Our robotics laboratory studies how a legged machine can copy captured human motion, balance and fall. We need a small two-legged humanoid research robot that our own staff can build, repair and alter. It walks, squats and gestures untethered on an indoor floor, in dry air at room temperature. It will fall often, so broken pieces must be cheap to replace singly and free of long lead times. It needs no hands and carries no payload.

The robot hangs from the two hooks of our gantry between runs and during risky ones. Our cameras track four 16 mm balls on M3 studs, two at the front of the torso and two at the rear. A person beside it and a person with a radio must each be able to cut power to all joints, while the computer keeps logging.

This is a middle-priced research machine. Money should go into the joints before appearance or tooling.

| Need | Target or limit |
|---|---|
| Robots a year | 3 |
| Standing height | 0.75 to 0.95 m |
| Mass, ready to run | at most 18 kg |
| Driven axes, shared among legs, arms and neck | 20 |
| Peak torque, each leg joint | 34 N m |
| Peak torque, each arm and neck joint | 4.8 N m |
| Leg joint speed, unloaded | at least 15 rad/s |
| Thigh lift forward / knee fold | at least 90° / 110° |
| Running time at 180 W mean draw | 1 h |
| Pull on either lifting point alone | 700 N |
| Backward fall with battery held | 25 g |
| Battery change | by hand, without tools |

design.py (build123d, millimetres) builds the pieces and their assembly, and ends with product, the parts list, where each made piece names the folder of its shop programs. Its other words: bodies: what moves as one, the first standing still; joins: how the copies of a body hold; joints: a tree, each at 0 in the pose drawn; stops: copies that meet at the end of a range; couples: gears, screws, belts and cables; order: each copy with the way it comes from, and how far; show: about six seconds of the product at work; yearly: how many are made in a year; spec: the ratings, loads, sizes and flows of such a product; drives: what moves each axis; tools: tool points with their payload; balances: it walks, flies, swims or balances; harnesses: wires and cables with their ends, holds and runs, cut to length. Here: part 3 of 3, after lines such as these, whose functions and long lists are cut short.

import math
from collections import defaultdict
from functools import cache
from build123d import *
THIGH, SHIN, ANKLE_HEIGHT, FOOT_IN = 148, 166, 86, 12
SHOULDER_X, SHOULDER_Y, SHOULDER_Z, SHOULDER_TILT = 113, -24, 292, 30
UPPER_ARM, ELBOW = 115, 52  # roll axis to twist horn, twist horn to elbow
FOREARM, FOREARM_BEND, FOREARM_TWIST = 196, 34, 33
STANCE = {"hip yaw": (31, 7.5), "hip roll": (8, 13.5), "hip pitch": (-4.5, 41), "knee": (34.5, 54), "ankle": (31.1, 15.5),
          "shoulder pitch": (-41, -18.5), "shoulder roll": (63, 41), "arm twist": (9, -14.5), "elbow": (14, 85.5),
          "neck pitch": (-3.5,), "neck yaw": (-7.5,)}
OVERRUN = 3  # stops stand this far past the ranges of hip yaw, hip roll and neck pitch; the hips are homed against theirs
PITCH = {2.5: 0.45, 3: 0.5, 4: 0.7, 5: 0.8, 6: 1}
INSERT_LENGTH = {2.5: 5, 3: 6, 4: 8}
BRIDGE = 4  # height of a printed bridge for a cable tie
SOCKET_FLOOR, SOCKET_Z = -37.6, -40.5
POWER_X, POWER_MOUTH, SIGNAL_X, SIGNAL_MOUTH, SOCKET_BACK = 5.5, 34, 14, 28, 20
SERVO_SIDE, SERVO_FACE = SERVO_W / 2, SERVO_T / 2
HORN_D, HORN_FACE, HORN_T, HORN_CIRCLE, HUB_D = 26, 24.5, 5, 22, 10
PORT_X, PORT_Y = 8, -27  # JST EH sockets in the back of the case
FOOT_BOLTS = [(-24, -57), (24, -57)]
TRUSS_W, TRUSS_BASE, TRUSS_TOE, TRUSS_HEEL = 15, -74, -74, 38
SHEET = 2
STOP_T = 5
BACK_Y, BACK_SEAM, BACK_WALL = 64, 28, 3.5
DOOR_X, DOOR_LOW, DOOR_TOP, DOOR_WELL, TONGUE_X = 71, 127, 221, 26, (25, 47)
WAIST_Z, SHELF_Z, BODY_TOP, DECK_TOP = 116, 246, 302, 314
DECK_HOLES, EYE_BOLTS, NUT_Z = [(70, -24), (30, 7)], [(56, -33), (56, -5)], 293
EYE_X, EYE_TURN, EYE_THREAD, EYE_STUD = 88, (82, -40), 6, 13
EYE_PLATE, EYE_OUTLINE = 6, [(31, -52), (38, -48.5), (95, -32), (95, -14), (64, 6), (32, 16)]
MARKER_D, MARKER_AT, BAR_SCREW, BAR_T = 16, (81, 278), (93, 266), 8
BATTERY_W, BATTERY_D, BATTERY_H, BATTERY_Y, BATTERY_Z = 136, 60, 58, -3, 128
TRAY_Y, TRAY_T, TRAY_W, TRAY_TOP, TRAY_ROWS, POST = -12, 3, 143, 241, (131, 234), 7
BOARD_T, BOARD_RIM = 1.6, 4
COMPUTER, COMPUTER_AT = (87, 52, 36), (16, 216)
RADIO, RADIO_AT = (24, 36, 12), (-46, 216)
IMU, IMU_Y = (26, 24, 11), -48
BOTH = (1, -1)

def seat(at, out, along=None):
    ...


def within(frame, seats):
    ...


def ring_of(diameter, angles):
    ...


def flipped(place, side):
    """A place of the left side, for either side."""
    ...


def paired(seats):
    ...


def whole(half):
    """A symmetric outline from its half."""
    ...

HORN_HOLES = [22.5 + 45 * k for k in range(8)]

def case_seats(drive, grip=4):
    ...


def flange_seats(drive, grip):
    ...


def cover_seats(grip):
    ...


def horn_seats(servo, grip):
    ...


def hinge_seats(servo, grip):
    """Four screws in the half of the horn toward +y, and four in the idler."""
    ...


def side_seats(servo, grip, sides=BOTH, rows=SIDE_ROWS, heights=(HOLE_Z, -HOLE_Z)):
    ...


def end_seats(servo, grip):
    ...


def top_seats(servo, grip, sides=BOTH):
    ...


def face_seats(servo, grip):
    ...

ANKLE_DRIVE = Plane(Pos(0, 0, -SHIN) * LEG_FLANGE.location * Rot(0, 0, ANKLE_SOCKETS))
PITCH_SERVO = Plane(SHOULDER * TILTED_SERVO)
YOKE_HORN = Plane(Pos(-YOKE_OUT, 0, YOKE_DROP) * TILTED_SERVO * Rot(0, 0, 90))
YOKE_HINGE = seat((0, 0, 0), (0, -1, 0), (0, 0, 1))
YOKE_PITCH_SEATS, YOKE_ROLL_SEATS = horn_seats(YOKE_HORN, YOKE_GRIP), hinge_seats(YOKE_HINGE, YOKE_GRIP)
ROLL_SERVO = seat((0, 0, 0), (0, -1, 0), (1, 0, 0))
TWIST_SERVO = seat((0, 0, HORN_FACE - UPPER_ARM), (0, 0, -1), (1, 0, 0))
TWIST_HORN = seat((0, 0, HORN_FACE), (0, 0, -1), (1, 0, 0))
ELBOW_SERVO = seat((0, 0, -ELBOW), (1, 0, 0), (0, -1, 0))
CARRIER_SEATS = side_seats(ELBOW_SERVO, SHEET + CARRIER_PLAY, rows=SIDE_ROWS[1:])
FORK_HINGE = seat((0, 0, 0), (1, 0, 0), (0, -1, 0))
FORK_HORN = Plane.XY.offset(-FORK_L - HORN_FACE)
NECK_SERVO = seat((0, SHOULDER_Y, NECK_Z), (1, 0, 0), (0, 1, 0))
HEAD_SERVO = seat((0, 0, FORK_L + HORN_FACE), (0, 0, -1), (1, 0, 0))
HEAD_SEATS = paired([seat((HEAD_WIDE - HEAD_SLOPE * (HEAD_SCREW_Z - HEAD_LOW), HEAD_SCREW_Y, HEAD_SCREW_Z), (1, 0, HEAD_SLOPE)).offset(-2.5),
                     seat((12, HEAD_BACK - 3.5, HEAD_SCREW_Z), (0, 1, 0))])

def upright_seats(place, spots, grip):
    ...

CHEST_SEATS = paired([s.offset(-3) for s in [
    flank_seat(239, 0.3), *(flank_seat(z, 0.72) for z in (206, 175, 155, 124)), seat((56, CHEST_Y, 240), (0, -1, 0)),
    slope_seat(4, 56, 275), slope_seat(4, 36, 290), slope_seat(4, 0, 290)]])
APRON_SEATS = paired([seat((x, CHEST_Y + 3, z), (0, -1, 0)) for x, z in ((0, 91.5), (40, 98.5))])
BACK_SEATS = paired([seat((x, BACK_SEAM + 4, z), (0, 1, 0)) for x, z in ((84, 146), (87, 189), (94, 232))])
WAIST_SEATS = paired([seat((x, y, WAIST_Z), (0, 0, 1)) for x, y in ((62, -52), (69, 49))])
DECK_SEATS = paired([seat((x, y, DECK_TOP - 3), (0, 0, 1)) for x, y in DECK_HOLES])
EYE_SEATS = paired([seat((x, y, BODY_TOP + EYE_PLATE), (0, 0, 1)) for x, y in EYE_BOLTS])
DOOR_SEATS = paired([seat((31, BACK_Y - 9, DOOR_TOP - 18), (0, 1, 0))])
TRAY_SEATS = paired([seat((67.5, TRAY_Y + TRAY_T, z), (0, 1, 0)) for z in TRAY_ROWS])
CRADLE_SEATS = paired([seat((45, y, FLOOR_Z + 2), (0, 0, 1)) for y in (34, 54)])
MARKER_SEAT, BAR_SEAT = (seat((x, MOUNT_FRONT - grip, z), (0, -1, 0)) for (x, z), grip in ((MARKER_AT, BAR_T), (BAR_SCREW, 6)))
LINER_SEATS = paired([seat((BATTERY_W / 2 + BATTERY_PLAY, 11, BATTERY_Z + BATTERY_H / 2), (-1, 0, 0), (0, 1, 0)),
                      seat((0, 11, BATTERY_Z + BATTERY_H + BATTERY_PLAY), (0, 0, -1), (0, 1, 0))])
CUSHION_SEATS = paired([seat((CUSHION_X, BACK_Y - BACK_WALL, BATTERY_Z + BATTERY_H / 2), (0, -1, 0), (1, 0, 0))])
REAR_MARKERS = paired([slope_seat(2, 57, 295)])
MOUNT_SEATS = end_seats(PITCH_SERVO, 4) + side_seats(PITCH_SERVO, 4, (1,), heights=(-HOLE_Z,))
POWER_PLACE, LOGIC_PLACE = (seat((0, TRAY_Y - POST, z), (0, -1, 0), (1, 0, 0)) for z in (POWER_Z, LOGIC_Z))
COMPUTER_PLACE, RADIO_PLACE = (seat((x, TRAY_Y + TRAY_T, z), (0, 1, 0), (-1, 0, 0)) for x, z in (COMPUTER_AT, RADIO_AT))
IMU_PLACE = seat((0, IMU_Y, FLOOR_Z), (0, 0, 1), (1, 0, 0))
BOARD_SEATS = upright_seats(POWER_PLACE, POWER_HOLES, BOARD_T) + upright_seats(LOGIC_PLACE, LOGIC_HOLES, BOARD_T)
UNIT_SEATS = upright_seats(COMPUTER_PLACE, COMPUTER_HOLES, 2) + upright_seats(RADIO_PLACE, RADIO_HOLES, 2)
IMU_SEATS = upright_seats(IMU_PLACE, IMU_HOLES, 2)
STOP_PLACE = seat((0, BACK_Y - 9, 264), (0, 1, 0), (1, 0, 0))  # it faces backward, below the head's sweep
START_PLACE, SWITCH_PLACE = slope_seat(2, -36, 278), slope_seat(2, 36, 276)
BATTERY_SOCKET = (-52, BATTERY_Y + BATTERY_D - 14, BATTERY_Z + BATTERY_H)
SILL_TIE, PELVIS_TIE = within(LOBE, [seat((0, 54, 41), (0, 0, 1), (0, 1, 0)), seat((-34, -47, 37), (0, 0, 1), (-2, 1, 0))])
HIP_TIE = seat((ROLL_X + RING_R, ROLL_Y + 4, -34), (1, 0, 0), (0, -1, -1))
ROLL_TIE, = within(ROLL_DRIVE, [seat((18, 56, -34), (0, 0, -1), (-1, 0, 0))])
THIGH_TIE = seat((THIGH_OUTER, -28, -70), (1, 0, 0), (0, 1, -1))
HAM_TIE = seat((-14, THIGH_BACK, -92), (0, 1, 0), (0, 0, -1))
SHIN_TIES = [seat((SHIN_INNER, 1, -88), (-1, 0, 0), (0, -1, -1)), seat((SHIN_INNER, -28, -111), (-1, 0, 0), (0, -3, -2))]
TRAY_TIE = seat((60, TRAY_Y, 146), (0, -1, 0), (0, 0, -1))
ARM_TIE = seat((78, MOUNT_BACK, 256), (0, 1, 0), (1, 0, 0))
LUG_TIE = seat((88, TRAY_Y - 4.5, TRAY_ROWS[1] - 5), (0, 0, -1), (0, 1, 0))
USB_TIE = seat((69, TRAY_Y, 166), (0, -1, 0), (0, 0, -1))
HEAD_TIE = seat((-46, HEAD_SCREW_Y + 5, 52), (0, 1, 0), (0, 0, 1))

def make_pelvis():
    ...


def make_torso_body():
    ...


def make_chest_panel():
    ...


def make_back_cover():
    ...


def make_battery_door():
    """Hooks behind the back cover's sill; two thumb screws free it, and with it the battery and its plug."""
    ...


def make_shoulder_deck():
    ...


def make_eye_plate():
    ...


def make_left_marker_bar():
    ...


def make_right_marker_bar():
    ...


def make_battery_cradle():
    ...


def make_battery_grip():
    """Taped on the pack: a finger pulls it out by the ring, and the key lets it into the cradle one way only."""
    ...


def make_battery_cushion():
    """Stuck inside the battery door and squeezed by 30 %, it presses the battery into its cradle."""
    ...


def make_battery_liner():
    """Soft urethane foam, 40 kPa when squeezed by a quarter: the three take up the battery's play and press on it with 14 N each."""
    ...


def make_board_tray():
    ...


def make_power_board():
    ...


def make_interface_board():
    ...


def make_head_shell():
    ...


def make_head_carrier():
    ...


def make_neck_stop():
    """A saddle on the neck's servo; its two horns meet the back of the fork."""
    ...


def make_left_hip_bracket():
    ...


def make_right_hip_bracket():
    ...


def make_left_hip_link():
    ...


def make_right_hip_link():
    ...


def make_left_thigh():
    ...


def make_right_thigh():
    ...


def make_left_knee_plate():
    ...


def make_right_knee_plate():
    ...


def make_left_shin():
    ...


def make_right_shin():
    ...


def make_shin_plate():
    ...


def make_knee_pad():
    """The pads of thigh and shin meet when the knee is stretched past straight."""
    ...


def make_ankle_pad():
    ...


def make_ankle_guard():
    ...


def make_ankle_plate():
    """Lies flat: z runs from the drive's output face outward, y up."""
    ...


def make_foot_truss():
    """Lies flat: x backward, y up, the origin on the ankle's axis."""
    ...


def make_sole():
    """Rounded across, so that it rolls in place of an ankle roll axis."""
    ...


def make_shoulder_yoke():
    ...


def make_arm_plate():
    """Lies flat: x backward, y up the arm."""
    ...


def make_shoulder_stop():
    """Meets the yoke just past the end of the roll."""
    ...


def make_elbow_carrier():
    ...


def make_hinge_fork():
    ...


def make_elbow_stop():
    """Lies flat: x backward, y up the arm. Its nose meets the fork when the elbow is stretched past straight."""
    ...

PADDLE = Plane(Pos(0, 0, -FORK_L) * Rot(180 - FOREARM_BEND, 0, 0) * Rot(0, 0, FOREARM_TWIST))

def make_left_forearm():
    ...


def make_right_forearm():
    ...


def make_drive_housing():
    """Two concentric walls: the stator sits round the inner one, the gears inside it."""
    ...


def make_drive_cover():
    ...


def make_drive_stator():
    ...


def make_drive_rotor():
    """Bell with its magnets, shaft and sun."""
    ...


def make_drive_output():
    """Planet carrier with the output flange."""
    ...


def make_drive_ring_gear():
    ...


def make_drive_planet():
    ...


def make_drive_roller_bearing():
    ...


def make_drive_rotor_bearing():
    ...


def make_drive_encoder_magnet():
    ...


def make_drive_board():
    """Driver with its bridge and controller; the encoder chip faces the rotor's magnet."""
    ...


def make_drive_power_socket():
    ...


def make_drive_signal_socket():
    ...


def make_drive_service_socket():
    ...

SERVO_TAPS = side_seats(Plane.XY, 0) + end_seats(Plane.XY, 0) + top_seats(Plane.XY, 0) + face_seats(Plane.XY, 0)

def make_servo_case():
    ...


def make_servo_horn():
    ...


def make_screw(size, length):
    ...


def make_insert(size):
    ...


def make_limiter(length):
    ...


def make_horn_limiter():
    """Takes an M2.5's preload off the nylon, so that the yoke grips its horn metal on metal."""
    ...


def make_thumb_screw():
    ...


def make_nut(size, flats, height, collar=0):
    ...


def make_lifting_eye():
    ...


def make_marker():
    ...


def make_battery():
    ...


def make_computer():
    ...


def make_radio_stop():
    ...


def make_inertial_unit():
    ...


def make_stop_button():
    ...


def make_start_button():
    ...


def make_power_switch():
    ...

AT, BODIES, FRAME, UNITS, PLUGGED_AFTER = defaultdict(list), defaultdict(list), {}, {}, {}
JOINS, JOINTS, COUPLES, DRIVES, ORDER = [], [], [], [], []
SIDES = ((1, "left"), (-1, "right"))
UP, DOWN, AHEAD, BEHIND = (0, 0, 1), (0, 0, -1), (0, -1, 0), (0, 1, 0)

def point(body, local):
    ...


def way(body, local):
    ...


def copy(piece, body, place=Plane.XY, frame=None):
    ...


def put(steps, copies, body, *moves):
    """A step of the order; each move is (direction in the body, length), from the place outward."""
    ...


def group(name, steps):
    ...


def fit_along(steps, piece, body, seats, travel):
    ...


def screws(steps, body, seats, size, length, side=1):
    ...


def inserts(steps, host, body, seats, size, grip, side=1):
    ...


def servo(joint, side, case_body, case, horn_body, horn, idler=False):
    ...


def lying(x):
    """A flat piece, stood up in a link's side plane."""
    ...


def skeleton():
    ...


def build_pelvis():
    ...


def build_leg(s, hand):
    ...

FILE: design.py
def build_torso():
    steps = []
    body = put(steps, copy("Torso body", "torso"), "torso")
    for seats, size, grip in ((CHEST_SEATS + CRADLE_SEATS + IMU_SEATS, 3, 2), (BACK_SEATS, 3, 4), (TRAY_SEATS, 3, TRAY_T),
                              (paired([MARKER_SEAT]), 3, BAR_T), (paired([BAR_SEAT]), 3, 6), (REAR_MARKERS, 3, 0)):
        inserts(steps, body, "torso", seats, size, grip)
    for s, hand in SIDES:
        put(steps, [copy("Lock nut", "torso", seat((s * x, y, NUT_Z), DOWN, BEHIND)) for x, y in EYE_BOLTS], "torso", ((-s, 0, 0), 40), (UP, 40))
        put(steps, servo(f"{hand} shoulder pitch", s, "torso", PITCH_SERVO, f"{hand} yoke", YOKE_HORN), "torso", (flipped(PITCH_SERVO, s).z_dir, 60))
        PLUGGED_AFTER[f"{hand} shoulder pitch"] = screws(steps, "torso", MOUNT_SEATS, 2.5, 8, s)[-1]
        put(steps, copy(f"{hand.title()} marker bar", "torso"), "torso", (AHEAD, 50))
        screws(steps, "torso", [BAR_SEAT], 3, 12, s)
    put(ORDER, group("torso", steps), "torso", (UP, 40))
    screws(ORDER, "torso", WAIST_SEATS, 4, 12)
    put(ORDER, copy("Inertial unit", "torso", IMU_PLACE), "torso", (UP, 10), (AHEAD, 80))
    screws(ORDER, "torso", IMU_SEATS, 3, 8)

    steps = []
    tray = put(steps, copy("Board tray", "torso"), "torso")
    inserts(steps, tray, "torso", BOARD_SEATS, 3, BOARD_T)
    inserts(steps, tray, "torso", UNIT_SEATS, 3, 2)
    for piece, place in (("Power board", POWER_PLACE), ("Interface board", LOGIC_PLACE), ("Computer", COMPUTER_PLACE), ("Radio stop", RADIO_PLACE)):
        put(steps, copy(piece, "torso", place), "torso", (place.z_dir, 50))
    PLUGGED_AFTER["computer"] = screws(steps, "torso", BOARD_SEATS + UNIT_SEATS, 3, 8)[-1]
    put(ORDER, group("tray", steps), "torso", (BEHIND, 120))
    screws(ORDER, "torso", TRAY_SEATS, 3, 8)

    steps = []
    cradle = put(steps, copy("Battery cradle", "torso"), "torso")
    for place in LINER_SEATS:
        JOINS.append([put(steps, copy("Battery liner", "torso", place), "torso", (place.z_dir, 5), (BEHIND, 70)), cradle, "glue"])
    put(ORDER, group("cradle", steps), "torso", (BEHIND, 90))
    screws(ORDER, "torso", CRADLE_SEATS, 3, 8)
    steps = []
    battery = put(steps, copy("Battery", "torso", Plane((0, BATTERY_Y, BATTERY_Z))), "torso")
    JOINS.append([put(steps, copy("Battery grip", "torso"), "torso", (UP, 30)), battery, "glue"])
    put(ORDER, group("battery", steps), "torso", (BEHIND, 90))
    put(ORDER, copy("Stop button", "torso", STOP_PLACE), "torso", (STOP_PLACE.z_dir, 50))
    put(ORDER, copy("Stop button nut", "torso", STOP_PLACE.offset(-7)), "torso", (-STOP_PLACE.z_dir, 21), (AHEAD, 35), (UP, 70))
    put(ORDER, copy("Start button", "torso", START_PLACE), "torso", (START_PLACE.z_dir, 50))
    put(ORDER, copy("Start button nut", "torso", START_PLACE.offset(-5)), "torso", (-START_PLACE.z_dir, 20), (AHEAD, 30), (UP, 70))
    switch = put(ORDER, copy("Power switch", "torso", SWITCH_PLACE), "torso", (SWITCH_PLACE.z_dir, 50))
    JOINS.append([switch, body, "snap"])

    steps = []
    put(steps, copy("Shoulder deck", "torso"), "torso")
    put(steps, servo("neck pitch", 1, "torso", NECK_SERVO, "neck", FORK_HINGE, idler=True), "torso", (UP, 60))
    PLUGGED_AFTER["neck pitch"] = screws(steps, "torso", end_seats(NECK_SERVO, 4), 2.5, 8)[-1]
    put(steps, copy("Neck stop", "torso", Plane(NECK_SERVO.origin)), "torso", (UP, 30))
    screws(steps, "torso", top_seats(NECK_SERVO, 4), 2.5, 8)
    put(steps, copy("Eye plate", "torso", Plane.XY.offset(BODY_TOP)), "torso", (DOWN, 40))
    screws(steps, "torso", DECK_SEATS, 3, 8)
    put(steps, build_neck(), "neck", (UP, 40))
    screws(steps, "neck", within(NECK_FORK, hinge_seats(FORK_HINGE, SHEET)), 2.5, 6)
    for s, turn in zip(BOTH, EYE_TURN):
        put(steps, copy("Lifting eye", "torso", Plane(Pos(s * EYE_X, SHOULDER_Y, DECK_TOP) * Rot(0, 0, turn))), "torso", (UP, 80))
    put(ORDER, group("deck", steps), "torso", (UP, 50))
    screws(ORDER, "torso", EYE_SEATS, 5, 25)


NECK_FORK = Plane(Rot(180, 0, 0))


def build_neck():
    steps = []
    carrier = put(steps, copy("Head carrier", "head"), "head")
    inserts(steps, carrier, "head", HEAD_SEATS, 3, 2)
    put(steps, servo("neck yaw", 1, "head", HEAD_SERVO, "neck", HEAD_SERVO), "head", (UP, 60))
    screws(steps, "head", side_seats(HEAD_SERVO, 4, (1,)) + end_seats(HEAD_SERVO, 4), 2.5, 8)
    put(steps, copy("Hinge fork", "neck", NECK_FORK), "neck", (DOWN, 30))
    screws(steps, "neck", within(NECK_FORK, horn_seats(FORK_HORN, SHEET)), 2.5, 6)
    return group("neck", steps)


def build_arm(s, hand):
    yoke, upper, link, forearm = (f"{hand} {name}" for name in ("yoke", "upper arm", "elbow link", "forearm"))
    facing = Plane(Rot(0, 0, 90 - 90 * s))
    steps = []
    host = put(steps, copy("Shoulder yoke", yoke, facing), yoke)
    sleeves = fit_along(steps, "Limiter M2.5x4", yoke, [flipped(place, s) for place in YOKE_PITCH_SEATS + YOKE_ROLL_SEATS], 60)
    JOINS.extend([name, host, "press"] for name in sleeves)  # knurled, melted in like the inserts
    put(ORDER, group(yoke, steps), yoke, (flipped(YOKE_HORN, s).z_dir, 30))
    screws(ORDER, yoke, YOKE_PITCH_SEATS, 2.5, 8, s)

    steps = []
    put(steps, copy("Arm plate", upper, lying(-SERVO_SIDE - SHEET)), upper)
    put(steps, servo(f"{hand} shoulder roll", s, upper, ROLL_SERVO, yoke, YOKE_HINGE, idler=True), upper, ((1, 0, 0), 30))
    put(steps, servo(f"{hand} arm twist", s, upper, TWIST_SERVO, link, TWIST_HORN), upper, ((1, 0, 0), 30))
    put(steps, copy("Arm plate", upper, lying(SERVO_SIDE)), upper, ((1, 0, 0), 30))
    screws(steps, upper, side_seats(ROLL_SERVO, SHEET) + side_seats(TWIST_SERVO, SHEET), 2.5, 6)
    put(steps, copy("Shoulder stop", upper, facing), upper, (UP, 30))
    screws(steps, upper, top_seats(ROLL_SERVO, 2, (1,)), 2.5, 6, s)
    put(steps, copy("Elbow carrier", link), link, (DOWN, 30))
    screws(steps, link, horn_seats(TWIST_HORN, SHEET), 2.5, 6)
    put(steps, servo(f"{hand} elbow", s, link, ELBOW_SERVO, forearm, FORK_HINGE, idler=True), link, (DOWN, 40))
    screws(steps, link, CARRIER_SEATS, 2.5, 6)
    put(steps, copy("Elbow stop", link, Plane(Pos(0, 0, -ELBOW) * lying(s * (SERVO_FACE + STOP_T / 2) - STOP_T / 2).location)), link, ((s, 0, 0), 30))
    screws(steps, link, face_seats(ELBOW_SERVO, STOP_T), 2.5, 8, s)
    put(ORDER, group(upper, steps), yoke, ((s, 0, 0), 50))
    screws(ORDER, yoke, YOKE_ROLL_SEATS, 2.5, 8, s)

    steps = []
    host = put(steps, copy(f"{hand.title()} forearm", forearm), forearm)
    inserts(steps, host, forearm, horn_seats(FORK_HORN, SHEET), 2.5, SHEET)
    put(steps, copy("Hinge fork", forearm), forearm, (UP, 30))
    screws(steps, forearm, horn_seats(FORK_HORN, SHEET), 2.5, 6)
    put(ORDER, group(forearm, steps), forearm, (DOWN, 40))
    screws(ORDER, forearm, hinge_seats(FORK_HINGE, SHEET), 2.5, 6)


def close_up():
    """The covers go on once the harnesses are laid."""
    put(ORDER, copy("Head shell", "head"), "head", (UP, 80))
    screws(ORDER, "head", HEAD_SEATS, 3, 8)
    put(ORDER, copy("Chest panel", "torso"), "torso", (AHEAD, 60))
    screws(ORDER, "torso", CHEST_SEATS + APRON_SEATS, 3, 8)
    steps = []
    inserts(steps, put(steps, copy("Back cover", "torso"), "torso"), "torso", DOOR_SEATS, 4, 3)
    put(ORDER, group("back", steps), "torso", (BEHIND, 60))
    screws(ORDER, "torso", BACK_SEATS, 3, 8)
    steps = []
    door = put(steps, copy("Battery door", "torso"), "torso")
    JOINS.extend([cushion, door, "glue"] for cushion in fit_along(steps, "Battery cushion", "torso", CUSHION_SEATS, 50))
    put(ORDER, group("door", steps), "torso", (Vector(UP).rotate(Axis.X, -15), 8), (BEHIND, 50))
    ORDER[-1]["turn"] = {"at": point("torso", (0, BACK_Y, DOOR_LOW)), "axis": way("torso", (-1, 0, 0)), "angle": 15}
    fit_along(ORDER, "Thumb screw", "torso", DOOR_SEATS, 40)
    fit_along(ORDER, "Marker", "torso", paired([MARKER_SEAT]) + REAR_MARKERS, 50)
    for s, hand in SIDES:
        put(ORDER, copy("Ankle guard", f"{hand} shin", flipped(ANKLE_DRIVE, s)), f"{hand} shin", ((-s, 0, 0), 30))
        screws(ORDER, f"{hand} shin", within(ANKLE_DRIVE, cover_seats(3)), 3, 8, s)


skeleton()
build_pelvis()
for leg in SIDES:
    build_leg(*leg)
LEGS_ON = ORDER[-1]["put"][-1]
build_torso()
for arm in SIDES:
    build_arm(*arm)
WIRED_AFTER = ORDER[-1]["put"][-1]
close_up()


# ---- Wiring
# Rails, with their currents in A: mean in use (together 8.1 A, or 180 W, and one hour on a charge) / most without end / peak for 0.3 s.
#   BAT 22.2 V from the battery, XT60, AWG12 silicone (good for 38 A), time-lag fuse 30 A (8700 A2s): 8.1 / 21 / 132 (5200 A2s).
#   VDRV behind relay and transistors, with a brake chopper at 26.4 V. It feeds
#     VLEG1..4, XT30, AWG16 silicone (21 A), time-lag fuses 15 A (1900 A2s); a drive takes 22 A at full torque and speed:
#       hip yaw and roll 0.9 / 3 / 44; hip pitch, knee and ankle 2.2 / 5 / 66 (1300 A2s, which warm the wire by 4 K and an XT30 by 7 K).
#     VSERVO1..5, JST EH, AWG24 silicone (6.9 A), blade fuses 4 A, two servos each: 0.22 / 0.8 / 3.6.
#   +12V, 3 A converter behind the power switch and its own fuse, ahead of the main one: computer with its fan 1.3 A, radio, stop loop, relays.
#   +5V from USB: interface board, inertial unit.
#   The controller lets six leg drives peak at once, and keeps the r.m.s. over 3 s to 25 A in a chain and 50 A in all, within the plugs' ratings.
# Every drive and servo has its own driver and encoder and no brake; RS-485 chains LEG1..4 and SERVO reach them from the interface board.
#   The legs' buses are twisted pairs, which take their reference from the supply's return.
# The stop button and the radio's relay lie in series: either drops the relay and the transistors until the start button is pressed and the
#   controller permits it; the computer runs on.

HARNESSES = []
VOLTS, LEG_AMPS, SERVO_AMPS = 22.2, (3, 5), 0.8  # the most that a hip's, a leg's and two servos' branch carries without end
SERVO_PLUGS = ("J6", "J7", "J8", "J15", "J16")
POWER, LOGIC = "Power board-1", "Interface board-1"
HIP_LOOPS = {"left": ([(-6, 6, -10), (10, 42, -58)], [(40, 95, 78), (50, 130, 58), (78, 130, 48)], [(68, 50, 16), (72, 25, -35), (33, -15, -48)]),
             "right": ([(11, 15, -12), (39, 55, -48)], [(60, 95, 80), (92, 122, 64), (128, 106, 64)], [(62, 22, 42), (60, 10, -14), (31, -25, -42)])}
EITHER = "the unit's two sockets lie in parallel, so either serves"


def on_board(board, ref):
    return {"board": board, "ref": ref, "keyed": f"sleeve marked {ref}", "after": WIRED_AFTER}


def socket(on, body, place, kind, at, out, row, **more):
    turn = Rot(*place.location.orientation)
    return {"on": on, "by": kind, "at": point(body, place.from_local_coords(at)), "out": way(body, (turn * Pos(out)).position),
            "row": way(body, (turn * Pos(row)).position), **more}


def drive_ends(joint, pair):
    """The power and the signal plug in one of a drive's two pairs of sockets, which lie in parallel."""
    unit = UNITS[joint]
    return [socket(unit[piece], unit["body"], unit["place"], kind, (pair * x, mouth, SOCKET_Z), BEHIND, (1, 0, 0),
                   keyed=EITHER, after=PLUGGED_AFTER.get(joint, WIRED_AFTER))
            for piece, kind, x, mouth in (("Drive power socket", "XT30", POWER_X, POWER_MOUTH), ("Drive signal socket", "JST GH 3", SIGNAL_X, SIGNAL_MOUTH))]


def servo_end(joint, port):
    unit = UNITS[joint]
    return socket(unit["case"], unit["body"], unit["place"], "JST EH 4", (port * PORT_X, PORT_Y, -SERVO_FACE), DOWN, BEHIND,
                  keyed=EITHER, after=PLUGGED_AFTER.get(joint, WIRED_AFTER))


def tie(on, body, place, side=1, lift=BRIDGE + 3.1):
    place = flipped(place, side)
    return {"tie": on, "at": point(body, place.offset(lift).origin), "along": way(body, place.x_dir)}


def led(body, side, *spots):
    return [point(body, (side * x, y, z)) for x, y, z in spots]


def power_wires(chain, amps):
    return [["GND", "p1.1", "p2.1", "AWG16 silicone black", amps], [f"VLEG{chain}", "p1.2", "p2.2", "AWG16 silicone red", amps]]


def bus_pair(chain):
    return [{"kind": "2x0.08 twisted pair, white silicone robot cable", "d": 2, "from": "s1", "to": "s2",
             "cores": [[f"LEG{chain}_A", "2", "2", "white", 0.05], [f"LEG{chain}_B", "3", "3", "grey", 0.05]]}]


def pin_to_pin(size, *wires, ends="p"):
    return [[net, f"{ends}1.{pin}", f"{ends}2.{pin}", f"{size} silicone {colour}", amps] for pin, (net, colour, amps) in enumerate(wires, 1)]


def servo_wires(chain, servos, ends="p"):
    amps = SERVO_AMPS * servos / 2
    return pin_to_pin("AWG24", ("GND", "black", amps), (f"VSERVO{chain}", "black", amps), ("SERVO_A", "black", 0.05), ("SERVO_B", "black", 0.05), ends=ends)


def lead(name, first, second, wires, via, holds=None, cover="twisted", after=WIRED_AFTER):
    """A harness from one plug to another."""
    HARNESSES.append({"name": name, "after": after, "ends": {"p1": first, "p2": second}, "holds": holds or {},
                      "runs": [{"via": ["p1", *via, "p2"], "cover": cover} if cover else ["p1", *via, "p2"]], "wires": wires})


def bus_lead(name, first, second, chain, via, after=WIRED_AFTER):
    HARNESSES.append({"name": name, "after": after, "ends": {"s1": first, "s2": second}, "runs": [["s1", *via, "s2"]], "cables": bus_pair(chain)})


def leg_harness(name, chain, amps, first, second, holds, trunk_via, tails, cover, after=WIRED_AFTER):
    """Power and bus in one bundle, which parts at its first and last tie; tails are the ways to the four plugs."""
    start, end = trunk_via[0], trunk_via[-1]
    runs = [["p1", *tails[0], start], ["s1", *tails[1], start], {"via": trunk_via, "cover": cover}, [end, *tails[2], "p2"], [end, *tails[3], "s2"]]
    HARNESSES.append({"name": name, "after": after, "ends": dict(zip(("p1", "s1", "p2", "s2"), first + second)), "holds": holds,
                      "runs": runs, "wires": power_wires(chain, amps), "cables": bus_pair(chain)})

def wire_leg(s, hand):
    """What passes through the pelvis is laid and tied while it is open; the boards' plugs go up through the floor of the body as it is put on."""
    title, hip_chain, leg_chain = hand.title(), 2 - s, 3 - s
    hip, thigh, shin = f"{hand} hip", f"{hand} thigh", f"{hand} shin"
    yaw, roll, pitch, knee, ankle = (f"{hand} {kind}" for kind in ("hip yaw", "hip roll", "hip pitch", "knee", "ankle"))
    inner, rear, outer = HIP_LOOPS[hand]

    power, bus = drive_ends(yaw, s)
    lead(f"{title} yaw supply", on_board(POWER, f"J{hip_chain + 1}"), power, power_wires(hip_chain, LEG_AMPS[0]),
         [115, *led("torso", s, (54, -59, 165), (44, -55, 118))], after=LEGS_ON)
    bus_lead(f"{title} yaw bus", on_board(LOGIC, f"J{hip_chain + 1}"), bus, hip_chain, [85, *led("torso", s, (46, -42, 140), (50, -40, 116))], LEGS_ON)
    leg_harness(f"{title} roll", hip_chain, 2, drive_ends(yaw, -s), drive_ends(roll, -s),
                {"pelvis": tie("Pelvis-1", "torso", PELVIS_TIE, s), "cup": tie(f"{title} hip bracket-1", hip, ROLL_TIE, s)},
                ["pelvis", 275, *led("torso", s, (4, -27, 62), (4, -14, 38), *inner), "cup"],
                [[38], [36], [30], [50]], "sleeve", LEGS_ON)
    leg_harness(f"{title} leg", leg_chain, LEG_AMPS[1], [on_board(board, f"J{leg_chain + 1}") for board in (POWER, LOGIC)], drive_ends(pitch, -s),
                {"tray": {**tie("Board tray-1", "torso", TRAY_TIE, s), "after": WIRED_AFTER}, "sill": tie("Pelvis-1", "torso", SILL_TIE, s),
                 "hip": tie(f"{title} hip bracket-1", hip, HIP_TIE, s), "thigh": tie(f"{title} thigh-1", thigh, THIGH_TIE, s)},
                ["tray", 115, *led("torso", s, (58, -19, 116), (50, 10, 104)), "sill", 190, *led("torso", s, *rear), "hip",
                 {"left": 210, "right": 205}[hand], *led(thigh, s, *outer), "thigh"],
                [[85, *led("torso", s, (68, -52, 166))], [70, *led("torso", s, (48, -36, 165))],
                 [110, *led(thigh, s, (2, -2, -85), (-28, 4, -76))], [125, *led(thigh, s, (2, 0, -86), (-28, 12, -78))]], "ties", LEGS_ON)
    (power, bus), (next_power, next_bus) = drive_ends(pitch, s), drive_ends(knee, -s)
    lead(f"{title} knee supply", power, next_power, power_wires(leg_chain, 3.5), [65, *led(thigh, s, (-32, -POWER_X, -THIGH / 2))], cover=None)
    bus_lead(f"{title} knee bus", bus, next_bus, leg_chain, [90, *led(thigh, s, (-32, -SIGNAL_X, -THIGH / 2))])
    leg_harness(f"{title} ankle", leg_chain, 1.5, drive_ends(knee, s), drive_ends(ankle, -s),
                {"ham": tie(f"{title} thigh-1", thigh, HAM_TIE, s), "calf": tie(f"{title} shin-1", shin, SHIN_TIES[0], s),
                 "shin": tie(f"{title} shin-1", shin, SHIN_TIES[1], s)},
                ["ham", 180, *led(shin, s, (-2, 58, -8), (-16, 36, -52)), "calf", 39, "shin"],
                [[90, *led(thigh, s, (-28, 26, -66))], [95, *led(thigh, s, (-28, 26, -69))], [50], [65]], "ties")


def wire_arm(s, hand):
    title, chain, upper = hand.title(), (3 - s) // 2, f"{hand} upper arm"
    pitch, roll, twist, elbow = (f"{hand} {kind}" for kind in ("shoulder pitch", "shoulder roll", "arm twist", "elbow"))
    lead(f"{title} shoulder pitch", on_board(POWER, SERVO_PLUGS[chain - 1]), servo_end(pitch, s), servo_wires(chain, 2),
         [85, *led("torso", s, (44, -34, 252), (44, -8, 262))])
    HARNESSES.append({"name": f"{title} shoulder roll", "after": WIRED_AFTER,  # twist and elbow have their own branch, which passes the roll servo
                      "ends": {"p1": servo_end(pitch, -s), "p2": servo_end(roll, -s), "t1": on_board(POWER, SERVO_PLUGS[chain + 2]), "t2": servo_end(twist, s)},
                      "holds": {"mount": tie("Torso body-1", "torso", ARM_TIE, s, BRIDGE + 2.5),
                                "fork": {"at": point(upper, (-s * PORT_X, SERVO_FACE + 16, PORT_Y)), "along": way(upper, AHEAD)}},
                      "runs": [{"via": via, "cover": "twisted"} for via in (
                          ["p1", 85, *led("torso", s, (46, 14, 258), (52, 31, 257)), "mount"],
                          ["t1", 135, *led("torso", s, (27, -34, 252), (32, -4, 252), (38, 24, 252)), "mount"],
                          ["mount", 208, *led("torso", s, (112, 44, 255 + 8 * s), (148, 60, 268 + 15 * s)), "fork"],
                          ["fork", 14, "p2"], ["fork", 55, *led(upper, s, (2, 30, -42)), "t2"])],
                      "wires": servo_wires(chain, 1) + servo_wires(chain + 3, 2, "t")})
    lead(f"{title} elbow", servo_end(twist, -s), servo_end(elbow, -s), servo_wires(chain + 3, 1),
         [140, *led(upper, s, (-14, 38, -50), (-30, 42, -85), (-40, 30, -122))])


def wire_torso():
    lead("Neck pitch", on_board(POWER, SERVO_PLUGS[2]), servo_end("neck pitch", -1), servo_wires(3, 2), [90, *led("torso", 1, (-34, -38, 270))])
    lead("Neck yaw", servo_end("neck pitch", 1), servo_end("neck yaw", -1), servo_wires(3, 1),
         [155, *led("torso", 1, (-36, -16, 310), (-46, -2, 322), (-54, -4, 342)), "head", 92, *led("head", 1, (-34, -5, 86))],
         {"head": tie("Head carrier-1", "head", HEAD_TIE, lift=BRIDGE + 1.7)})
    lead("Battery", on_board(POWER, "J1"), socket("Battery-1", "torso", Plane.XY, "XT60", BATTERY_SOCKET, UP, BEHIND),
         pin_to_pin("AWG12", ("GND", "black", 21), ("BAT", "red", 21)),
         [98, *led("torso", 1, (-58, -62, 222), (-82, -40, 220)), "lug", 90, *led("torso", 1, (-78, 22, 222))],
         {"lug": tie("Torso body-1", "torso", LUG_TIE, -1, BRIDGE + 4)}, cover=None)
    end = COMPUTER[0] / 2
    lead("Computer supply", on_board(POWER, "J9"), socket("Computer-1", "torso", COMPUTER_PLACE, "Micro-Fit 2", (-end, 9, 8), (-1, 0, 0), BEHIND),
         pin_to_pin("AWG20", ("+12V", "yellow", 1.3), ("GND", "black", 1.3)), [85, *led("torso", 1, (54, -48, 222), (80, -36, 224)), "lug", 30],
         {"lug": tie("Torso body-1", "torso", LUG_TIE, 1, BRIDGE + 1.7)})
    lead("Power switch", on_board(POWER, "J10"), socket("Power switch-1", "torso", SWITCH_PLACE, "solder", (0, 0, -17), DOWN, (1, 0, 0), pitch=7),
         [["SWITCH_IN", "p1.1", "p2.1", "AWG22 silicone red", 0.9], ["VLOGIC", "p1.3", "p2.2", "AWG22 silicone orange", 0.9]],
         [100, *led("torso", 1, (14, -36, 252), (24, 0, 262))])
    lead("Stop button", on_board(POWER, "J11"), socket("Stop button-1", "torso", STOP_PLACE, "solder", (0, 0, -22), DOWN, (1, 0, 0), pitch=7),
         pin_to_pin("AWG24", ("+12V", "yellow", 0.15), ("LOOP", "blue", 0.15)), [105, *led("torso", 1, (2, -40, 250), (0, 0, 262))])
    lead("Start button", on_board(POWER, "J14"), socket("Start button-1", "torso", START_PLACE, "solder", (0, 0, -16), DOWN, (1, 0, 0), pitch=5),
         pin_to_pin("AWG24", ("RUN", "white", 0.15), ("HELD", "green", 0.15)), [130, *led("torso", 1, (8, -48, 254), (-20, 0, 264))])
    lead("Radio stop", on_board(POWER, "J12"), socket("Radio stop-1", "torso", RADIO_PLACE, "JST PH 4", (0, 10, RADIO[2]), UP, (1, 0, 0)),
         pin_to_pin("AWG26", ("+12V", "yellow", 0.05), ("GND", "black", 0.05), ("LOOP", "blue", 0.15), ("RUN", "white", 0.15)),
         [115, *led("torso", 1, (-16, -42, 242), (-30, -4, 247), (-44, 14, 238))])
    lead("Servo bus", on_board(LOGIC, "J6"), on_board(POWER, "J13"),
         pin_to_pin("AWG28", ("SENSE_GND>GND", "black", 0.01), ("SERVO_A", "white", 0.05), ("SERVO_B", "grey", 0.05), ("VSENSE", "blue", 0.01),
                    ("KSENSE", "violet", 0.01), ("HELD", "green", 0.01), ("ENABLE", "orange", 0.01)), [35, *led("torso", 1, (-32, -42, 171))])
    lead("Inertial unit", on_board(LOGIC, "J7"), socket("Inertial unit-1", "torso", IMU_PLACE, "JST GH 5", (0, -4, IMU[2]), UP, (1, 0, 0)),
         pin_to_pin("AWG28", ("GND", "black", 0.06), ("+5V", "red", 0.06), ("IMU_RX", "white", 0.01), ("IMU_TX", "grey", 0.01)), [50])
    host = socket("Computer-1", "torso", COMPUTER_PLACE, "USB-C", (-end, -8, 8), (-1, 0, 0), BEHIND, after=PLUGGED_AFTER["computer"])
    HARNESSES.append({"name": "USB", "after": WIRED_AFTER, "ends": {"host": host, "board": on_board(LOGIC, "J1")},
                      "holds": {"tray": tie("Board tray-1", "torso", USB_TIE, 1, BRIDGE + 1.7)},
                      "runs": [["host", 120, *led("torso", 1, (96, -18, 204)), "tray", 95, *led("torso", 1, (68, -44, 152)), "board"]],
                      "cables": [{"kind": "USB cable", "d": 3, "from": "host", "to": "board", "amps": 0.2}]})


for limb in SIDES:
    wire_leg(*limb)
    wire_arm(*limb)
wire_torso()


# ---- Pieces and show

def printed(*names, finish="#26272b plastic"):
    return {name: {"folder": name.lower().replace(" ", "_"), "material": "PA12", "finish": finish} for name in names}


def tapped(seats, size, depth, male=False):
    return [{"male": male, "d": size, "pitch": PITCH.get(size, 1), "from": list(s.origin), "to": list(s.offset(-depth).origin)} for s in seats]


def drive_part(material, finish, grams, threads=()):
    return {"bought": "Unitree A1 actuator: brushless motor, 9:1 planetary reducer, encoder and driver, 24 V, 34 N m",
            "material": material, "finish": finish, "grams": grams, "threads": list(threads)}


def pose(seconds, **angles):
    move = {}
    for key, values in angles.items():
        kind = key.replace("_", " ")
        for hand, value, drawn in zip(("left ", "right ") if len(values) == 2 else ("",), values, STANCE[kind]):
            move[hand + kind] = value - drawn
    return {"move": move, "seconds": seconds}


ANODISED = "#161618 anodised"
SERVO = "Dynamixel XH540-V150 servo, 152:1, 24 V, 4.8 N m"
PIECES = {
    **printed("Pelvis", "Torso body", "Back cover", "Battery cradle", "Board tray", "Head carrier", "Knee pad", "Ankle pad", "Shoulder yoke", "Shoulder stop"),
    **printed("Battery door", "Battery grip", "Neck stop"),
    **printed("Chest panel", "Shoulder deck", "Head shell", finish="#36373c plastic"),
    **printed(*(f"{hand} {name}" for hand in ("Left", "Right") for name in ("marker bar", "forearm"))),
    **printed("Ankle guard", *(f"{hand} {name}" for hand in ("Left", "Right") for name in ("hip bracket", "hip link", "thigh", "knee plate", "shin")),
              finish="#1d1e21 plastic"),
    "Shin plate": {"folder": "shin_plate", "material": "aluminium 5052-H32", "finish": "aluminium"},
    "Arm plate": {"folder": "arm_plate", "material": "aluminium 5052-H32", "finish": ANODISED},
    "Elbow carrier": {"folder": "elbow_carrier", "material": "aluminium 5052-H32", "finish": ANODISED},
    "Elbow stop": {"folder": "elbow_stop", "material": "aluminium 5052-H32", "finish": ANODISED},
    "Hinge fork": {"folder": "hinge_fork", "material": "aluminium 5052-H32", "finish": ANODISED},
    "Ankle plate": {"folder": "ankle_plate", "material": "aluminium 6061-T6", "finish": "aluminium"},
    "Foot truss": {"folder": "foot_truss", "material": "aluminium 6061-T6", "finish": "aluminium",
                   "threads": tapped(upright_seats(Plane.XY, FOOT_BOLTS, TRUSS_W / 2), 5, TRUSS_W)},
    "Eye plate": {"folder": "eye_plate", "material": "stainless steel 304", "finish": "steel",
                  "threads": tapped(upright_seats(Plane.XY, whole([(EYE_X, SHOULDER_Y)]), EYE_PLATE), EYE_THREAD, EYE_PLATE)
                  + tapped(upright_seats(Plane.XY, whole(DECK_HOLES), EYE_PLATE), 3, EYE_PLATE)},
    "Sole": {"folder": "sole", "material": "foam", "finish": "#b9b9a5 plastic"},
    "Battery cushion": {"folder": "battery_cushion", "material": "foam", "finish": "black rubber"},
    "Battery liner": {"folder": "battery_liner", "material": "foam", "finish": "black rubber"},
    "Power board": {"folder": "power_board", "material": "FR4", "finish": "green"},
    "Interface board": {"folder": "interface_board", "material": "FR4", "finish": "green"},
    "Drive housing": drive_part("aluminium", ANODISED, 135, tapped(case_seats(Plane.XY, 0), 4, 7.5)),
    "Drive cover": drive_part("aluminium", ANODISED, 50, tapped(cover_seats(0), 3, 7.5)),
    "Drive stator": drive_part("steel", "copper", 160),
    "Drive rotor": drive_part("steel", "steel", 80),
    "Drive output": drive_part("aluminium", "aluminium", 55, tapped(flange_seats(Plane.XY, 0), 4, 8)),
    "Drive ring gear": drive_part("steel", "blackened steel", 28),
    "Drive planet": drive_part("steel", "steel", 15),
    "Drive roller bearing": drive_part("steel", "steel", 30),
    "Drive rotor bearing": drive_part("steel", "steel", 4),
    "Drive encoder magnet": drive_part("steel", "chrome", 0.5),
    "Drive board": drive_part("FR4", "green plastic", 15),
    "Drive power socket": drive_part("PA6", "#e3c34a plastic", 1.5),
    "Drive signal socket": drive_part("PA6", "white plastic", 0.6),
    "Drive service socket": drive_part("PA6", "white plastic", 0.4),
    "Servo case": {"bought": SERVO, "material": "aluminium", "finish": "#141416 plastic", "grams": 158, "threads": tapped(SERVO_TAPS, 2.5, 5)},
    "Servo horn": {"bought": SERVO, "material": "aluminium", "finish": "aluminium", "grams": 7,
                   "threads": tapped(upright_seats(Plane.XY, ring_of(HORN_CIRCLE, HORN_HOLES), HORN_FACE), 2.5, HORN_T)},
    "Battery": {"bought": "lithium battery pack 6S 22.2 V 9 Ah, 90 A, 180 A for 2 s, with protection board, thermistor and XT60 socket",
                "finish": "blue plastic", "grams": 1150},
    "Computer": {"bought": "Jetson Orin NX computer on a compact carrier, with heat sink, fan and wireless LAN, 12 V 15 W", "finish": "dark grey plastic", "grams": 190},
    "Radio stop": {"bought": "radio stop receiver 868 MHz with relay, 12 V 0.5 W, in a set with two hand units", "finish": "grey plastic", "grams": 20},
    "Inertial unit": {"bought": "inertial measurement unit with UART, 5 V 0.3 W", "finish": "red paint", "grams": 15},
    "Stop button": {"bought": "emergency stop switch 16 mm, latching, 1 NC, 24 V 1 A", "finish": "red plastic", "grams": 14,
                    "threads": tapped([Plane.XY], 16, 9, male=True)},
    "Stop button nut": {"bought": "panel nut M16x1", "finish": "steel", "grams": 3, "threads": tapped([Plane.XY.offset(4)], 16, 4)},
    "Start button": {"bought": "push button switch 12 mm, momentary, 1 NO, 24 V 2 A", "finish": "green plastic", "grams": 6,
                     "threads": tapped([Plane.XY], 12, 9, male=True)},
    "Start button nut": {"bought": "panel nut M12x1", "finish": "steel", "grams": 1, "threads": tapped([Plane.XY.offset(2)], 12, 2)},
    "Thumb screw": {"bought": "knurled thumb screw M4x10", "material": "steel", "finish": "blackened steel", "grams": 8,
                    "threads": tapped([Plane.XY], 4, 10, male=True)},
    **{f"Limiter M4x{length}": {"bought": f"headed compression limiter for M4, {length} long, knurled heat-set insert", "material": "brass", "finish": "brass"}
       for length in (4, 6)},
    "Limiter M2.5x4": {"bought": "compression limiter for M2.5, 4 long, knurled heat-set insert", "material": "brass", "finish": "brass"},
    "Power switch": {"bought": "SWITCH rocker"},
    "Lifting eye": {"bought": "eye bolt M6, stainless", "material": "stainless steel", "finish": "chrome", "grams": 17,
                    "threads": tapped([Plane.XY], EYE_THREAD, EYE_STUD, male=True)},
    "Marker": {"bought": "motion-capture marker 16 mm on an M3 stud", "finish": "#d8d8d8 plastic", "grams": 3,
               "threads": tapped([Plane.XY], 3, BAR_T + 6, male=True)},
    "Lock nut": {"bought": "ISO7040 M5"},
    **{name: {"bought": "ISO4762 " + name.split()[1], "finish": "blackened steel"} for name in AT if name.startswith("Screw")},
    **{f"Insert M{size}": {"bought": f"INSERT M{size}x{length}"} for size, length in INSERT_LENGTH.items()},
}

STOP_PAIRS = {"neck pitch": ["Hinge fork-1", "Neck stop-1"],
              **{f"{hand} hip yaw": [f"{hand.title()} hip bracket-1", "Pelvis-1"] for _, hand in SIDES},
              **{f"{hand} hip roll": [f"{hand.title()} hip link-1", f"{hand.title()} hip bracket-1"] for _, hand in SIDES}}
STOPS = [{"joint": joint["name"], "at": end + past, "between": STOP_PAIRS[joint["name"]]}
         for joint in JOINTS if joint["name"] in STOP_PAIRS for end, past in zip(joint["range"], (-OVERRUN, OVERRUN))]

SHOW = [
    pose(1.2, hip_yaw=(31, -10), hip_roll=(8, 5), hip_pitch=(-4.5, 80), knee=(34.5, 110), ankle=(31.1, 25), shoulder_pitch=(35, -45),
         shoulder_roll=(35, 30), arm_twist=(-20, 10), elbow=(80, 20), neck_pitch=(8,), neck_yaw=(-40,)),
    pose(1.0, **{kind.replace(" ", "_"): drawn for kind, drawn in STANCE.items()}),
    pose(1.3, hip_yaw=(5, 7.5), hip_roll=(20, 13.5), hip_pitch=(65, 41), knee=(105, 54), ankle=(10, 15.5), shoulder_pitch=(-30, 120),
         shoulder_roll=(100, 45), arm_twist=(-60, 30), elbow=(70, 30), neck_pitch=(-15,), neck_yaw=(30,)),
    pose(0.8, hip_pitch=(60, 41), knee=(25, 54), ankle=(-25, 15.5), arm_twist=(-60, -40), elbow=(15, 70), neck_yaw=(0,)),
    pose(0.7, hip_pitch=(40, 41), knee=(100, 54), ankle=(35, 15.5), elbow=(70, 25)),
    pose(1.2, **{kind.replace(" ", "_"): drawn for kind, drawn in STANCE.items()}),
]

if __name__ == "__main__":
    def copies(name, shape):
        return [place * shape for place in AT[name]]

    assembly = Compound(children=[
        *copies("Pelvis", make_pelvis()),  # Pelvis
        *copies("Torso body", make_torso_body()),  # Torso body
        *copies("Back cover", make_back_cover()),  # Back cover
        *copies("Battery cradle", make_battery_cradle()),  # Battery cradle
        *copies("Battery door", make_battery_door()),  # Battery door
        *copies("Battery grip", make_battery_grip()),  # Battery grip
        *copies("Neck stop", make_neck_stop()),  # Neck stop
        *copies("Board tray", make_board_tray()),  # Board tray
        *copies("Head carrier", make_head_carrier()),  # Head carrier
        *copies("Knee pad", make_knee_pad()),  # Knee pad
        *copies("Ankle pad", make_ankle_pad()),  # Ankle pad
        *copies("Shoulder yoke", make_shoulder_yoke()),  # Shoulder yoke
        *copies("Shoulder stop", make_shoulder_stop()),  # Shoulder stop
        *copies("Chest panel", make_chest_panel()),  # Chest panel
        *copies("Shoulder deck", make_shoulder_deck()),  # Shoulder deck
        *copies("Head shell", make_head_shell()),  # Head shell
        *copies("Left marker bar", make_left_marker_bar()),  # Left marker bar
        *copies("Left forearm", make_left_forearm()),  # Left forearm
        *copies("Right marker bar", make_right_marker_bar()),  # Right marker bar
        *copies("Right forearm", make_right_forearm()),  # Right forearm
        *copies("Ankle guard", make_ankle_guard()),  # Ankle guard
        *copies("Left hip bracket", make_left_hip_bracket()),  # Left hip bracket
        *copies("Left hip link", make_left_hip_link()),  # Left hip link
        *copies("Left thigh", make_left_thigh()),  # Left thigh
        *copies("Left knee plate", make_left_knee_plate()),  # Left knee plate
        *copies("Left shin", make_left_shin()),  # Left shin
        *copies("Right hip bracket", make_right_hip_bracket()),  # Right hip bracket
        *copies("Right hip link", make_right_hip_link()),  # Right hip link
        *copies("Right thigh", make_right_thigh()),  # Right thigh
        *copies("Right knee plate", make_right_knee_plate()),  # Right knee plate
        *copies("Right shin", make_right_shin()),  # Right shin
        *copies("Shin plate", make_shin_plate()),  # Shin plate
        *copies("Arm plate", make_arm_plate()),  # Arm plate
        *copies("Elbow carrier", make_elbow_carrier()),  # Elbow carrier
        *copies("Elbow stop", make_elbow_stop()),  # Elbow stop
        *copies("Hinge fork", make_hinge_fork()),  # Hinge fork
        *copies("Ankle plate", make_ankle_plate()),  # Ankle plate
        *copies("Foot truss", make_foot_truss()),  # Foot truss
        *copies("Eye plate", make_eye_plate()),  # Eye plate
        *copies("Sole", make_sole()),  # Sole
        *copies("Battery cushion", make_battery_cushion()),  # Battery cushion
        *copies("Battery liner", make_battery_liner()),  # Battery liner
        *copies("Power board", make_power_board()),  # Power board
        *copies("Interface board", make_interface_board()),  # Interface board
        *copies("Drive housing", make_drive_housing()),  # Drive housing
        *copies("Drive cover", make_drive_cover()),  # Drive cover
        *copies("Drive stator", make_drive_stator()),  # Drive stator
        *copies("Drive rotor", make_drive_rotor()),  # Drive rotor
        *copies("Drive output", make_drive_output()),  # Drive output
        *copies("Drive ring gear", make_drive_ring_gear()),  # Drive ring gear
        *copies("Drive planet", make_drive_planet()),  # Drive planet
        *copies("Drive roller bearing", make_drive_roller_bearing()),  # Drive roller bearing
        *copies("Drive rotor bearing", make_drive_rotor_bearing()),  # Drive rotor bearing
        *copies("Drive encoder magnet", make_drive_encoder_magnet()),  # Drive encoder magnet
        *copies("Drive board", make_drive_board()),  # Drive board
        *copies("Drive power socket", make_drive_power_socket()),  # Drive power socket
        *copies("Drive signal socket", make_drive_signal_socket()),  # Drive signal socket
        *copies("Drive service socket", make_drive_service_socket()),  # Drive service socket
        *copies("Servo case", make_servo_case()),  # Servo case
        *copies("Servo horn", make_servo_horn()),  # Servo horn
        *copies("Battery", make_battery()),  # Battery
        *copies("Computer", make_computer()),  # Computer
        *copies("Radio stop", make_radio_stop()),  # Radio stop
        *copies("Inertial unit", make_inertial_unit()),  # Inertial unit
        *copies("Stop button", make_stop_button()),  # Stop button
        *copies("Stop button nut", make_nut(16, 19, 4)),  # Stop button nut
        *copies("Start button", make_start_button()),  # Start button
        *copies("Start button nut", make_nut(12, 14, 2)),  # Start button nut
        *copies("Power switch", make_power_switch()),  # Power switch
        *copies("Lifting eye", make_lifting_eye()),  # Lifting eye
        *copies("Marker", make_marker()),  # Marker
        *copies("Lock nut", make_nut(5, 8, 4.7, 1.5)),  # Lock nut
        *copies("Screw M4x10", make_screw(4, 10)),  # Screw M4x10
        *copies("Screw M4x12", make_screw(4, 12)),  # Screw M4x12
        *copies("Screw M3x8", make_screw(3, 8)),  # Screw M3x8
        *copies("Screw M5x50", make_screw(5, 50)),  # Screw M5x50
        *copies("Screw M5x25", make_screw(5, 25)),  # Screw M5x25
        *copies("Screw M2.5x8", make_screw(2.5, 8)),  # Screw M2.5x8
        *copies("Screw M3x12", make_screw(3, 12)),  # Screw M3x12
        *copies("Screw M2.5x6", make_screw(2.5, 6)),  # Screw M2.5x6
        *copies("Thumb screw", make_thumb_screw()),  # Thumb screw
        *copies("Limiter M4x4", make_limiter(4)),  # Limiter M4x4
        *copies("Limiter M4x6", make_limiter(6)),  # Limiter M4x6
        *copies("Limiter M2.5x4", make_horn_limiter()),  # Limiter M2.5x4
        *copies("Insert M2.5", make_insert(2.5)),  # Insert M2.5
        *copies("Insert M3", make_insert(3)),  # Insert M3
        *copies("Insert M4", make_insert(4)),  # Insert M4
    ])

product = {
    "name": "Research bipedal humanoid robot, 20 axes",
    "yearly": 3,  # an estimate for a laboratory's own robots
    "pieces": PIECES,
    "bodies": BODIES,
    "joins": JOINS,
    "joints": JOINTS,
    "stops": STOPS,
    "couples": COUPLES,
    "drives": DRIVES,
    "tools": [{"on": f"{hand.title()} forearm-1", "at": point(f"{hand} forearm", flipped(PADDLE, s).offset(FOREARM).origin), "payload_kg": 0}
              for s, hand in SIDES],  # the arms have no hands, and no rated load
    "balances": True,
    "harnesses": HARNESSES,
    "order": ORDER,
    "show": SHOW,
    "spec": {"grams": 16200, "volts": VOLTS, "watts": 180, "run_hours": 1,  # volts and watts are estimates
             "loads": [{"joint": drive["joint"], "newton_metres": drive["peak"]} for drive in DRIVES]},
}
